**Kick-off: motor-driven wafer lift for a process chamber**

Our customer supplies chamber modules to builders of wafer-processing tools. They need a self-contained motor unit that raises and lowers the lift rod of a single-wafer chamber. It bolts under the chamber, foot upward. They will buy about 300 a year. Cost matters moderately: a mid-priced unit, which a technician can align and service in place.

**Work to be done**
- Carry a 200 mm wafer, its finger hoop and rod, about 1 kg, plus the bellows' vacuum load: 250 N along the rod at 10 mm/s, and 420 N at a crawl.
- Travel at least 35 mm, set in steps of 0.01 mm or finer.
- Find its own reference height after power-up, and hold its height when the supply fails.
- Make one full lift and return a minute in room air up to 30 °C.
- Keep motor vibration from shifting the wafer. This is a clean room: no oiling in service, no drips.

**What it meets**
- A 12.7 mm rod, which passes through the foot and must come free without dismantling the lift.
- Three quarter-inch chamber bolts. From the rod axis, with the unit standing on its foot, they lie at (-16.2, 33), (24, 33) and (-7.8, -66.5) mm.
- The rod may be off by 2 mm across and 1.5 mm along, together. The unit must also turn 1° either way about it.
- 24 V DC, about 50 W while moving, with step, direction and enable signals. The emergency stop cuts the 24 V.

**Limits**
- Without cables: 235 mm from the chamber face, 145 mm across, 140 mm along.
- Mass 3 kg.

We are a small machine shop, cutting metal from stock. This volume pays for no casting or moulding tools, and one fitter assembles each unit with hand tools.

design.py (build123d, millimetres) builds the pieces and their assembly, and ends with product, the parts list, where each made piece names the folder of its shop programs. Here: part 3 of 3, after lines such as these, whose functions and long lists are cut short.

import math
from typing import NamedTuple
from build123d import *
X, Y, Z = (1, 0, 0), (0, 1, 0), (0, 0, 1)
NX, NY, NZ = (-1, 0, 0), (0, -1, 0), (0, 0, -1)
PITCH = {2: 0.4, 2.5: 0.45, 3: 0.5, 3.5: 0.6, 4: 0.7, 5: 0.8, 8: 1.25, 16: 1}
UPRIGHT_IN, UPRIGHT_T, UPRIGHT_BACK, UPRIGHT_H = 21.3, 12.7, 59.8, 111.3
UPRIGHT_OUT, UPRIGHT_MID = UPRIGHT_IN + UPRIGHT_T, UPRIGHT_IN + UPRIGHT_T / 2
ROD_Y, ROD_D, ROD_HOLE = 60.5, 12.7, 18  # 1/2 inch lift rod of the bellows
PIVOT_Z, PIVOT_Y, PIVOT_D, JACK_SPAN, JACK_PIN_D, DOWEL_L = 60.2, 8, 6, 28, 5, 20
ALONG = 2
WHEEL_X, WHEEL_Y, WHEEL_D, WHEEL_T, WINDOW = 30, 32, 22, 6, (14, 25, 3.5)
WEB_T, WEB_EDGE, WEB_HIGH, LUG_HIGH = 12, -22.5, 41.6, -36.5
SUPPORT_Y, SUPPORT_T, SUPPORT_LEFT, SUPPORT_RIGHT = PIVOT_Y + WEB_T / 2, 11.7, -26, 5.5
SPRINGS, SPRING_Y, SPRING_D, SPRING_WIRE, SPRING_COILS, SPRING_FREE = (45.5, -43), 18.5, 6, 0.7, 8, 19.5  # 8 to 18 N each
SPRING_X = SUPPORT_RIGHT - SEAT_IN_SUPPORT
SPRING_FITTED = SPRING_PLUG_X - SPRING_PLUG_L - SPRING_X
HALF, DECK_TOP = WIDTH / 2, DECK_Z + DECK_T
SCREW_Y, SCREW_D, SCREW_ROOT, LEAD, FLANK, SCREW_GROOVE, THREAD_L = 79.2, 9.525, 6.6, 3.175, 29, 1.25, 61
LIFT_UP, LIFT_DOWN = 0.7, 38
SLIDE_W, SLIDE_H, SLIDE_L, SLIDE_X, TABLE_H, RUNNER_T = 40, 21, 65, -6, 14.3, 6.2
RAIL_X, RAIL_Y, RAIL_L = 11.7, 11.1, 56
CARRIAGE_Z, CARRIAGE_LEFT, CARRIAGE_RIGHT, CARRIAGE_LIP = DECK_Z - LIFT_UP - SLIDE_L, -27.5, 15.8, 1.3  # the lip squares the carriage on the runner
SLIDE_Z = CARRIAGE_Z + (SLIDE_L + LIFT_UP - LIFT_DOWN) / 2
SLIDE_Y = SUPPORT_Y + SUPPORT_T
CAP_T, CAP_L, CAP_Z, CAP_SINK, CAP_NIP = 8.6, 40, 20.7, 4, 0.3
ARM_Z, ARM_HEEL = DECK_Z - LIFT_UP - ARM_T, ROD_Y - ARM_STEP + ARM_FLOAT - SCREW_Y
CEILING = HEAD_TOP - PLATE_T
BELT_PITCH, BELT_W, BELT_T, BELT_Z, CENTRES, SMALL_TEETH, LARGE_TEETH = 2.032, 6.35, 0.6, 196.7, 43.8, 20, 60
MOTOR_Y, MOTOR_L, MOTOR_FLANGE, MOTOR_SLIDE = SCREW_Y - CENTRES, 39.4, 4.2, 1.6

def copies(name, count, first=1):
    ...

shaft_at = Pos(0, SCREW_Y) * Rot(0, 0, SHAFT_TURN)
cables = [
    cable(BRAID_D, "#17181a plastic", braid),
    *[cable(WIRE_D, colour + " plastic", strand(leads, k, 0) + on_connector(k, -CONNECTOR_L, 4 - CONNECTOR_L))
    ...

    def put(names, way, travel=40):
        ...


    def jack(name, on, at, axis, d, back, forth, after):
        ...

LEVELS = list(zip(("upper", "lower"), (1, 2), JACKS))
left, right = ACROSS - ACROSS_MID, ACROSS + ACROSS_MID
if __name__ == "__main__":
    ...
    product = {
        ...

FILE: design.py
        "bodies": {
            "base": ["Base-1", "Front strip-1", *copies("Strip screw", 2)],
            "tee": ["Tee bracket-1", "Guide dowel-1", *copies("Jack dowel", 2), *copies("Washer M5", 2), *copies("Tee screw", 2), "Side strip-1", *copies("Strip screw", 2, 3), *copies("Return spring", 2),
                    *copies("Spring plug", 2)],
            "column": ["Guide dowel-2", *copies("Jack dowel", 2, 3), *copies("Washer M5", 4, 3), *[copy for name, count in {
                "Slide support": 1, "Clamp washer": 3, "Lock washer M5": 3, "Clamp screw": 3, "Slide table": 1, "Table screw": 4, "Deck": 1, "Deck dowel": 2, "Deck screw": 3, "Screw bearing outer": 1,
                "Slide dowel": 2, "Bearing retainer": 1, "Retainer screw": 4, "Bracket dowel": 2, "Isolator ring": 4, "Wave washer": 1, "Thermostat": 1, "Thermostat screw": 1,
                "Stop bar": 1, "Bar screw": 2, "Stop screw": 1, "Stop nut": 1, "Sensor bracket": 1, "Bracket washer": 2, "Bracket screw": 2, "Home sensor": 1, "Sensor plug": 1, "Sensor screw": 2,
                "Head floor": 1, "Isolator": 4, "Isolator sleeve": 4, "Isolator washer": 4, "Lock washer M4": 6, "Isolator screw": 4, "Head wall": 2, "Motor plate": 1, "Wall screw": 8,
                "Motor stator": 1, "Motor outlet": 1, "Motor screw": 4, "Motor nut": 4, "Bearing boss": 1, "Boss screw": 2, "Shaft bearing outer": 2, "Belt": 1, "Tie mount": 2, "Mount screw": 2,
                "Spacer": 4, "Heat sink": 1, "Spacer screw": 4, "Resistor housing": 2, "Resistor core": 2, "Resistor screw": 4, "Standoff": 4, "Driver board": 1, "Input header": 1, "Harness plug": 1,
                "Board spacer": 4, "Driver cover": 1, "Lock washer M3": 11, "Cover screw": 4, "Carriage guard": 1, "Guard standoff": 5, "Guard screw": 5, "Driver socket": 1, "Motor plug": 1, "Mount tie": 1, "Shrink sleeve": 2, "Marker tag": 2,
                "Short label": 1, "Loop label": 1, "Long label": 1, "Cable tie": 1, "Harness tie": 3}.items() for copy in copies(name, count)]],
            "carriage": ["Carriage-1", "Slide runner-1", *copies("Carriage screw", 4), "Clamp cap-1", *copies("Cap screw", 4), "Nut arm-1", *copies("Arm screw", 2), "Lead nut-1", "Nut lock screw-1",
                         "Home flag-1", *copies("Flag screw", 2)],
            "screw": ["Lead screw-1", "Screw bearing inner-1", "Lock nut-1", *copies("Retaining ring", 2), *copies("Coupling hub", 2), "Coupling rubber-1", *copies("Coupling set screw", 2), "Pulley shaft-1", *copies("Shaft bearing inner", 2),
                      "Screw pulley-1", *copies("Pulley set screw", 2)],
            "rotor": ["Motor rotor-1", "Motor pulley-1", "Motor pulley set screw-1"],
            **{f"{level} side jack": [f"Side jack screw-{k}"] for level, k, z in LEVELS},
            **{f"{level} front jack": [f"Front jack screw-{k}"] for level, k, z in LEVELS},
            **{f"{level} thumbwheel": [f"Thumbwheel-{k}", f"Wheel stud-{k}", f"Wheel set screw-{k}"] for level, k, z in LEVELS}},
        # A stage moves only while its clamp screws are slack, and all of them hold it. Its upper and lower jacks turn together; turned unequally they level the lift about the guide dowel
        "joints": [
            {"name": "align y", "type": "slide", "on": "base", "moves": "tee", "at": [UPRIGHT_IN, PIVOT_Y, PIVOT_Z], "axis": Y, "range": [-ALONG, ALONG], "holds_by": ["Washer M5-1", "Base-1"],
             "after": {f"{level} {screw}": -360 * ALONG / PITCH[d] for level, k, z in LEVELS for screw, d in (("front jack", 4), ("thumbwheel", 5))}},
            {"name": "align x", "type": "slide", "on": "tee", "moves": "column", "at": [0, SUPPORT_Y, PIVOT_Z], "axis": X, "range": [-left, right], "holds_by": ["Clamp washer-1", "Tee bracket-1"],
             "after": {f"{level} side jack": -360 * left / PITCH[4] for level, k, z in LEVELS}},
            {"name": "lift", "type": "slide", "on": "column", "moves": "carriage", "at": [SLIDE_X, SLIDE_Y + RAIL_Y, SLIDE_Z], "axis": Z, "range": [-LIFT_DOWN, LIFT_UP]},
            {"name": "screw", "type": "hinge", "on": "column", "moves": "screw", "at": [0, SCREW_Y, DECK_TOP], "axis": Z},
            {"name": "rotor", "type": "hinge", "on": "column", "moves": "rotor", "at": [0, MOTOR_Y, CEILING], "axis": Z},
            *[jack(f"{level} side jack", "tee", (WEB_EDGE, PIVOT_Y, PIVOT_Z + z), X, 4, left, right, {"align x": right}) for level, k, z in LEVELS],
            *[jack(f"{level} front jack", "base", (UPRIGHT_MID, 0, PIVOT_Z + z), Y, 4, ALONG, ALONG, {**{f"{n} thumbwheel": -360 * ALONG / PITCH[5] for n, *_ in LEVELS}, "align y": ALONG}) for level, k, z in LEVELS],
            *[jack(f"{level} thumbwheel", "base", (WHEEL_X, WHEEL_Y, PIVOT_Z + z), NY, 5, ALONG, ALONG, {**{f"{n} front jack": -360 * ALONG / PITCH[4] for n, *_ in LEVELS}, "align y": -ALONG}) for level, k, z in LEVELS]],
        "stops": [{"joint": "lift", "at": -LIFT_DOWN, "between": ["Nut arm-1", "Stop screw-1"]}, {"joint": "lift", "at": LIFT_UP, "between": ["Carriage-1", "Deck-1"]},
                  *[{"joint": "align x", "at": end, "between": ["Guide dowel-2", "Tee bracket-1"]} for end in (-left, right)],
                  *[{"joint": "align y", "at": end, "between": ["Guide dowel-1", "Base-1"]} for end in (-ALONG, ALONG)]],
        "couples": [{"follows": "screw", "drive": "lift", "ratio": -360 / LEAD, "between": ["Lead screw-1", "Lead nut-1"]},
                    {"follows": "rotor", "drive": "screw", "ratio": LARGE_TEETH / SMALL_TEETH, "between": ["Motor pulley-1", "Screw pulley-1"], "belt": "Belt-1"}],
        # The nut runs dry, at a friction of 0.10 to 0.15. 0.115 N m at 570 rpm, through the 3:1 belt (95%) and the screw (54 to 44%), gives 350 to 287 N at 10 mm/s; 0.2 N m at a crawl gives 610 to 500 N.
        # At rest the motor stays on at 0.3 A and holds 0.08 N m. 250 N put 0.007 N m on it, which its detent holds if the supply fails, or 0.025 N m if oil brings the friction down to 0.05.
        "drives": [{"joint": "lift", "by": ["Motor stator-1", "Motor rotor-1"], "rated": 250, "peak": 420, "speed": 10}],
        "tools": [{"on": "Clamp cap-1", "at": [0, ROD_Y, CARRIAGE_Z + CAP_Z], "payload_kg": 1}],
        "carries": [{"on": ["Carriage-1"], "newtons": 250}],
        "springs": [{"copy": f"Return spring-{k}", "from": ["column", [SPRING_X, SPRING_Y, PIVOT_Z + z]], "to": ["tee", [SPRING_X + SPRING_FITTED, SPRING_Y, PIVOT_Z + z]]} for k, z in enumerate(SPRINGS, 1)],
        # Supply: 24 V, 2.1 A from the tool's controller through the input header, whose emergency stop cuts it; a 3.15 A fuse guards it. 5 V, 80 mA from the board's regulator.
        # Motor: four phase wires from the board's transistors and two centre taps fed through the 20 ohm resistors, 1 A each, by the harness plug and the six-way connector.
        # The resistors give off 40 W only while steps come: 0.2 s after the last, the board chops the current to 0.3 A and 3.6 W. The sink (4 K/W) rises 15 K at rest, and 34 K at a wafer a minute.
        # Thermostat: 5 V, 0.5 mA by two wires of the harness plug. At 70 C, or with a broken wire, it keeps the driver at holding current and drops READY on the input header.
        # Home sensor: 5 V, 20 mA from the tool's controller, whose own harness goes on its plug. There is no brake, encoder or fan.
        "cables": cables,
        "order": [
            {"put": ["Base-1"]},

            {"group": "stage", "steps": [
                {"put": ["Slide support-1"]}, put(["Guide dowel-2", *copies("Jack dowel", 2, 3)], NY), put(copies("Deck dowel", 2), Z), put(copies("Slide dowel", 2), Y),
                put(["Slide table-1", "Slide runner-1"], Y), put(copies("Table screw", 4), NY), put("Carriage-1", Y), put(copies("Carriage screw", 4), Y),
                put("Clamp cap-1", Y), put(copies("Cap screw", 4), Y),
                {"group": "tee", "steps": [{"put": ["Tee bracket-1"]}, put(["Guide dowel-1", *copies("Jack dowel", 2)], X)]},
                put("@tee", NY), put(copies("Clamp washer", 3), NY), put(copies("Lock washer M5", 3), NY), put(copies("Clamp screw", 3), NY),
                put(copies("Side jack screw", 2), NX), put("Side strip-1", NX), put(copies("Strip screw", 2, 3), NX), put(copies("Return spring", 2), X), put(copies("Spring plug", 2), X)]},
            put("@stage", NX, 80), put(copies("Washer M5", 2), X), put(copies("Tee screw", 2), X),
            put(copies("Front jack screw", 2), NY), put("Front strip-1", NY), put(copies("Strip screw", 2), NY),
            put(copies("Thumbwheel", 2), X), put(copies("Wheel stud", 2), Y, 100), put(copies("Wheel set screw", 2), X),
            {"group": "deck", "steps": [
                {"put": ["Deck-1"]}, put(copies("Bracket dowel", 2), Y),
                # Every bearing is pressed on by its inner ring, so that no force passes the balls
                {"group": "spindle", "steps": [{"put": ["Lead screw-1"]}, put(["Screw bearing outer-1", "Screw bearing inner-1"], Z), put("Lock nut-1", Z)]},
                put("@spindle", Z, 80), put("Bearing retainer-1", Z), put(copies("Retainer screw", 4), Z),
                {"group": "arm", "steps": [{"put": ["Nut arm-1"]}, put("Lead nut-1", NZ), put("Nut lock screw-1", Y), put("Home flag-1", X), put(copies("Flag screw", 2), X)]},
                {**put("@arm", NZ, 62), "lead": LEAD, "at": [0, SCREW_Y, ARM_Z]}]},
            put("@deck", Z, 70), put(copies("Deck screw", 3), Z), put(copies("Arm screw", 2), Z),
            {"group": "stop", "steps": [{"put": ["Stop bar-1"]}, put("Stop nut-1", NZ), put("Stop screw-1", NZ)]},
            put("@stop", NX), put(copies("Lock washer M4", 2), NZ, 20), put(copies("Bar screw", 2), NZ, 20),
            {"group": "sensor", "steps": [{"put": ["Sensor bracket-1"]}, put(["Home sensor-1", "Sensor plug-1"], NY), put(copies("Sensor screw", 2), NY)]},
            put("@sensor", Y), put(copies("Bracket washer", 2), Y), put(copies("Bracket screw", 2), Y),
            {"group": "housing", "steps": [
                {"put": ["Head floor-1"]}, put(copies("Isolator", 4), NZ), put(copies("Isolator sleeve", 4), Z), put(copies("Isolator ring", 4), Z),
                put(copies("Head wall", 2), Z), put(copies("Wall screw", 4), NZ)]},
            put("@housing", Z), put(copies("Isolator washer", 4), Z, 70), put(copies("Lock washer M4", 4, 3), Z, 70), put(copies("Isolator screw", 4), Z, 80),
            put([*copies("Coupling hub", 2), "Coupling rubber-1"], Z, 60),
            {"group": "drive", "steps": [
                {"put": ["Motor plate-1"]},
                {"group": "boss", "steps": [
                    {"put": ["Bearing boss-1"]},
                    {"group": "shaft", "steps": [{"put": ["Pulley shaft-1"]}, put(["Shaft bearing outer-2", "Shaft bearing inner-2"], Z), put("Retaining ring-2", NX)]},
                    put("@shaft", Z), put("Wave washer-1", NZ), put(["Shaft bearing outer-1", "Shaft bearing inner-1"], NZ), put("Retaining ring-1", NX)]},
                put("@boss", Z), put(copies("Lock washer M3", 2), NZ), put(copies("Boss screw", 2), NZ), put(["Motor stator-1", "Motor rotor-1", "Motor outlet-1"], NZ, 60),
                put(copies("Washer M5", 4, 3), Z), put(copies("Motor screw", 4), Z), put(copies("Motor nut", 4), NZ, 60)]},
            put("@drive", Z, 70), put(copies("Wall screw", 4, 5), Z), put(copies("Coupling set screw", 2), shaft_at.x_axis.direction),
            put("Motor pulley-1", Z), put("Motor pulley set screw-1", X), put("Screw pulley-1", Z),
            put("Pulley set screw-1", shaft_at.x_axis.direction), put("Pulley set screw-2", shaft_at.y_axis.direction),
            {"put": ["Belt-1"], "in_place": "wound"},  # the endless belt is slipped over the pulleys and tensioned by sliding the motor
            put("Tie mount-1", NY), put("Mount screw-1", NY), put("Tie mount-2", Y), put("Mount screw-2", Y),
            {"group": "sink", "steps": [
                {"put": ["Heat sink-1"]}, *[put([f"Resistor housing-{k}", f"Resistor core-{k}"], NX) for k in (1, 2)], put(copies("Resistor screw", 4), NX),
                put("Thermostat-1", X), put("Thermostat screw-1", X)]},
            put(copies("Spacer", 4), X), put("@sink", X), put(copies("Spacer screw", 4), X),  # the spacers come on with the sink, hung on its screws
            put(copies("Standoff", 4), X),
            {"group": "board", "steps": [{"put": ["Driver board-1"]}, put("Input header-1", X), put("Harness plug-1", NX)]},
            put("@board", X), put(copies("Board spacer", 4), X), put("Driver cover-1", X), put(copies("Lock washer M3", 4, 3), X), put(copies("Cover screw", 4), X),
            {"put": [*copies("Shrink sleeve", 2), "Short label-1", "Loop label-1", "Long label-1"], "in_place": "threaded"},
            put(["Driver socket-1", "Motor plug-1"], NY),  # each half is crimped to its wires, which carry it, and then they are mated
            {"put": ["Mount tie-1", "Cable tie-1", *copies("Harness tie", 3), *copies("Marker tag", 2)], "in_place": "tied"},
            put(copies("Guard standoff", 2), NX), put(copies("Guard standoff", 2, 3), Y), put("Guard standoff-5", X),  # they stay in when the guard comes off
            put("Carriage guard-1", Y, 100),
            put(copies("Lock washer M3", 2, 7), NX), put(copies("Lock washer M3", 2, 9), Y), put("Lock washer M3-11", X),
            put(copies("Guard screw", 2), NX), put(copies("Guard screw", 2, 3), Y), put("Guard screw-5", X)],
        "joins": [
            *[[pin, "Tee bracket-1", "press"] for pin in ["Guide dowel-1", *copies("Jack dowel", 2)]],
            *[[pin, "Slide support-1", "press"] for pin in ["Guide dowel-2", *copies("Jack dowel", 2, 3), *copies("Deck dowel", 2), *copies("Slide dowel", 2)]],
            *[[pin, "Deck-1", "press"] for pin in copies("Bracket dowel", 2)],
            ["Screw bearing inner-1", "Lead screw-1", "press"], *[[ring, "Pulley shaft-1", "press"] for ring in copies("Shaft bearing inner", 2)],
            ["Input header-1", "Driver board-1", "solder"], ["Harness plug-1", "Driver board-1", "solder"], ["Mount tie-1", "Tie mount-1", "linked"]],
        "show": [{"move": {"lift": -20}, "seconds": 2}, {"move": {"lift": -LIFT_DOWN}, "seconds": 1.8}, {"move": {"lift": 0}, "seconds": 3.8}],
        "spec": {"grams": 2800, "volts": 24, "watts": 50, "size": [None, None, 213], "mates": [["Motor plate-1", "NEMA 23"]],
                 "loads": [{"joint": "lift", "newtons": 420}, {"on": "Nut arm-1", "newtons": 420, "way": Z, "at": [0, SCREW_Y, ARM_Z]}]}}
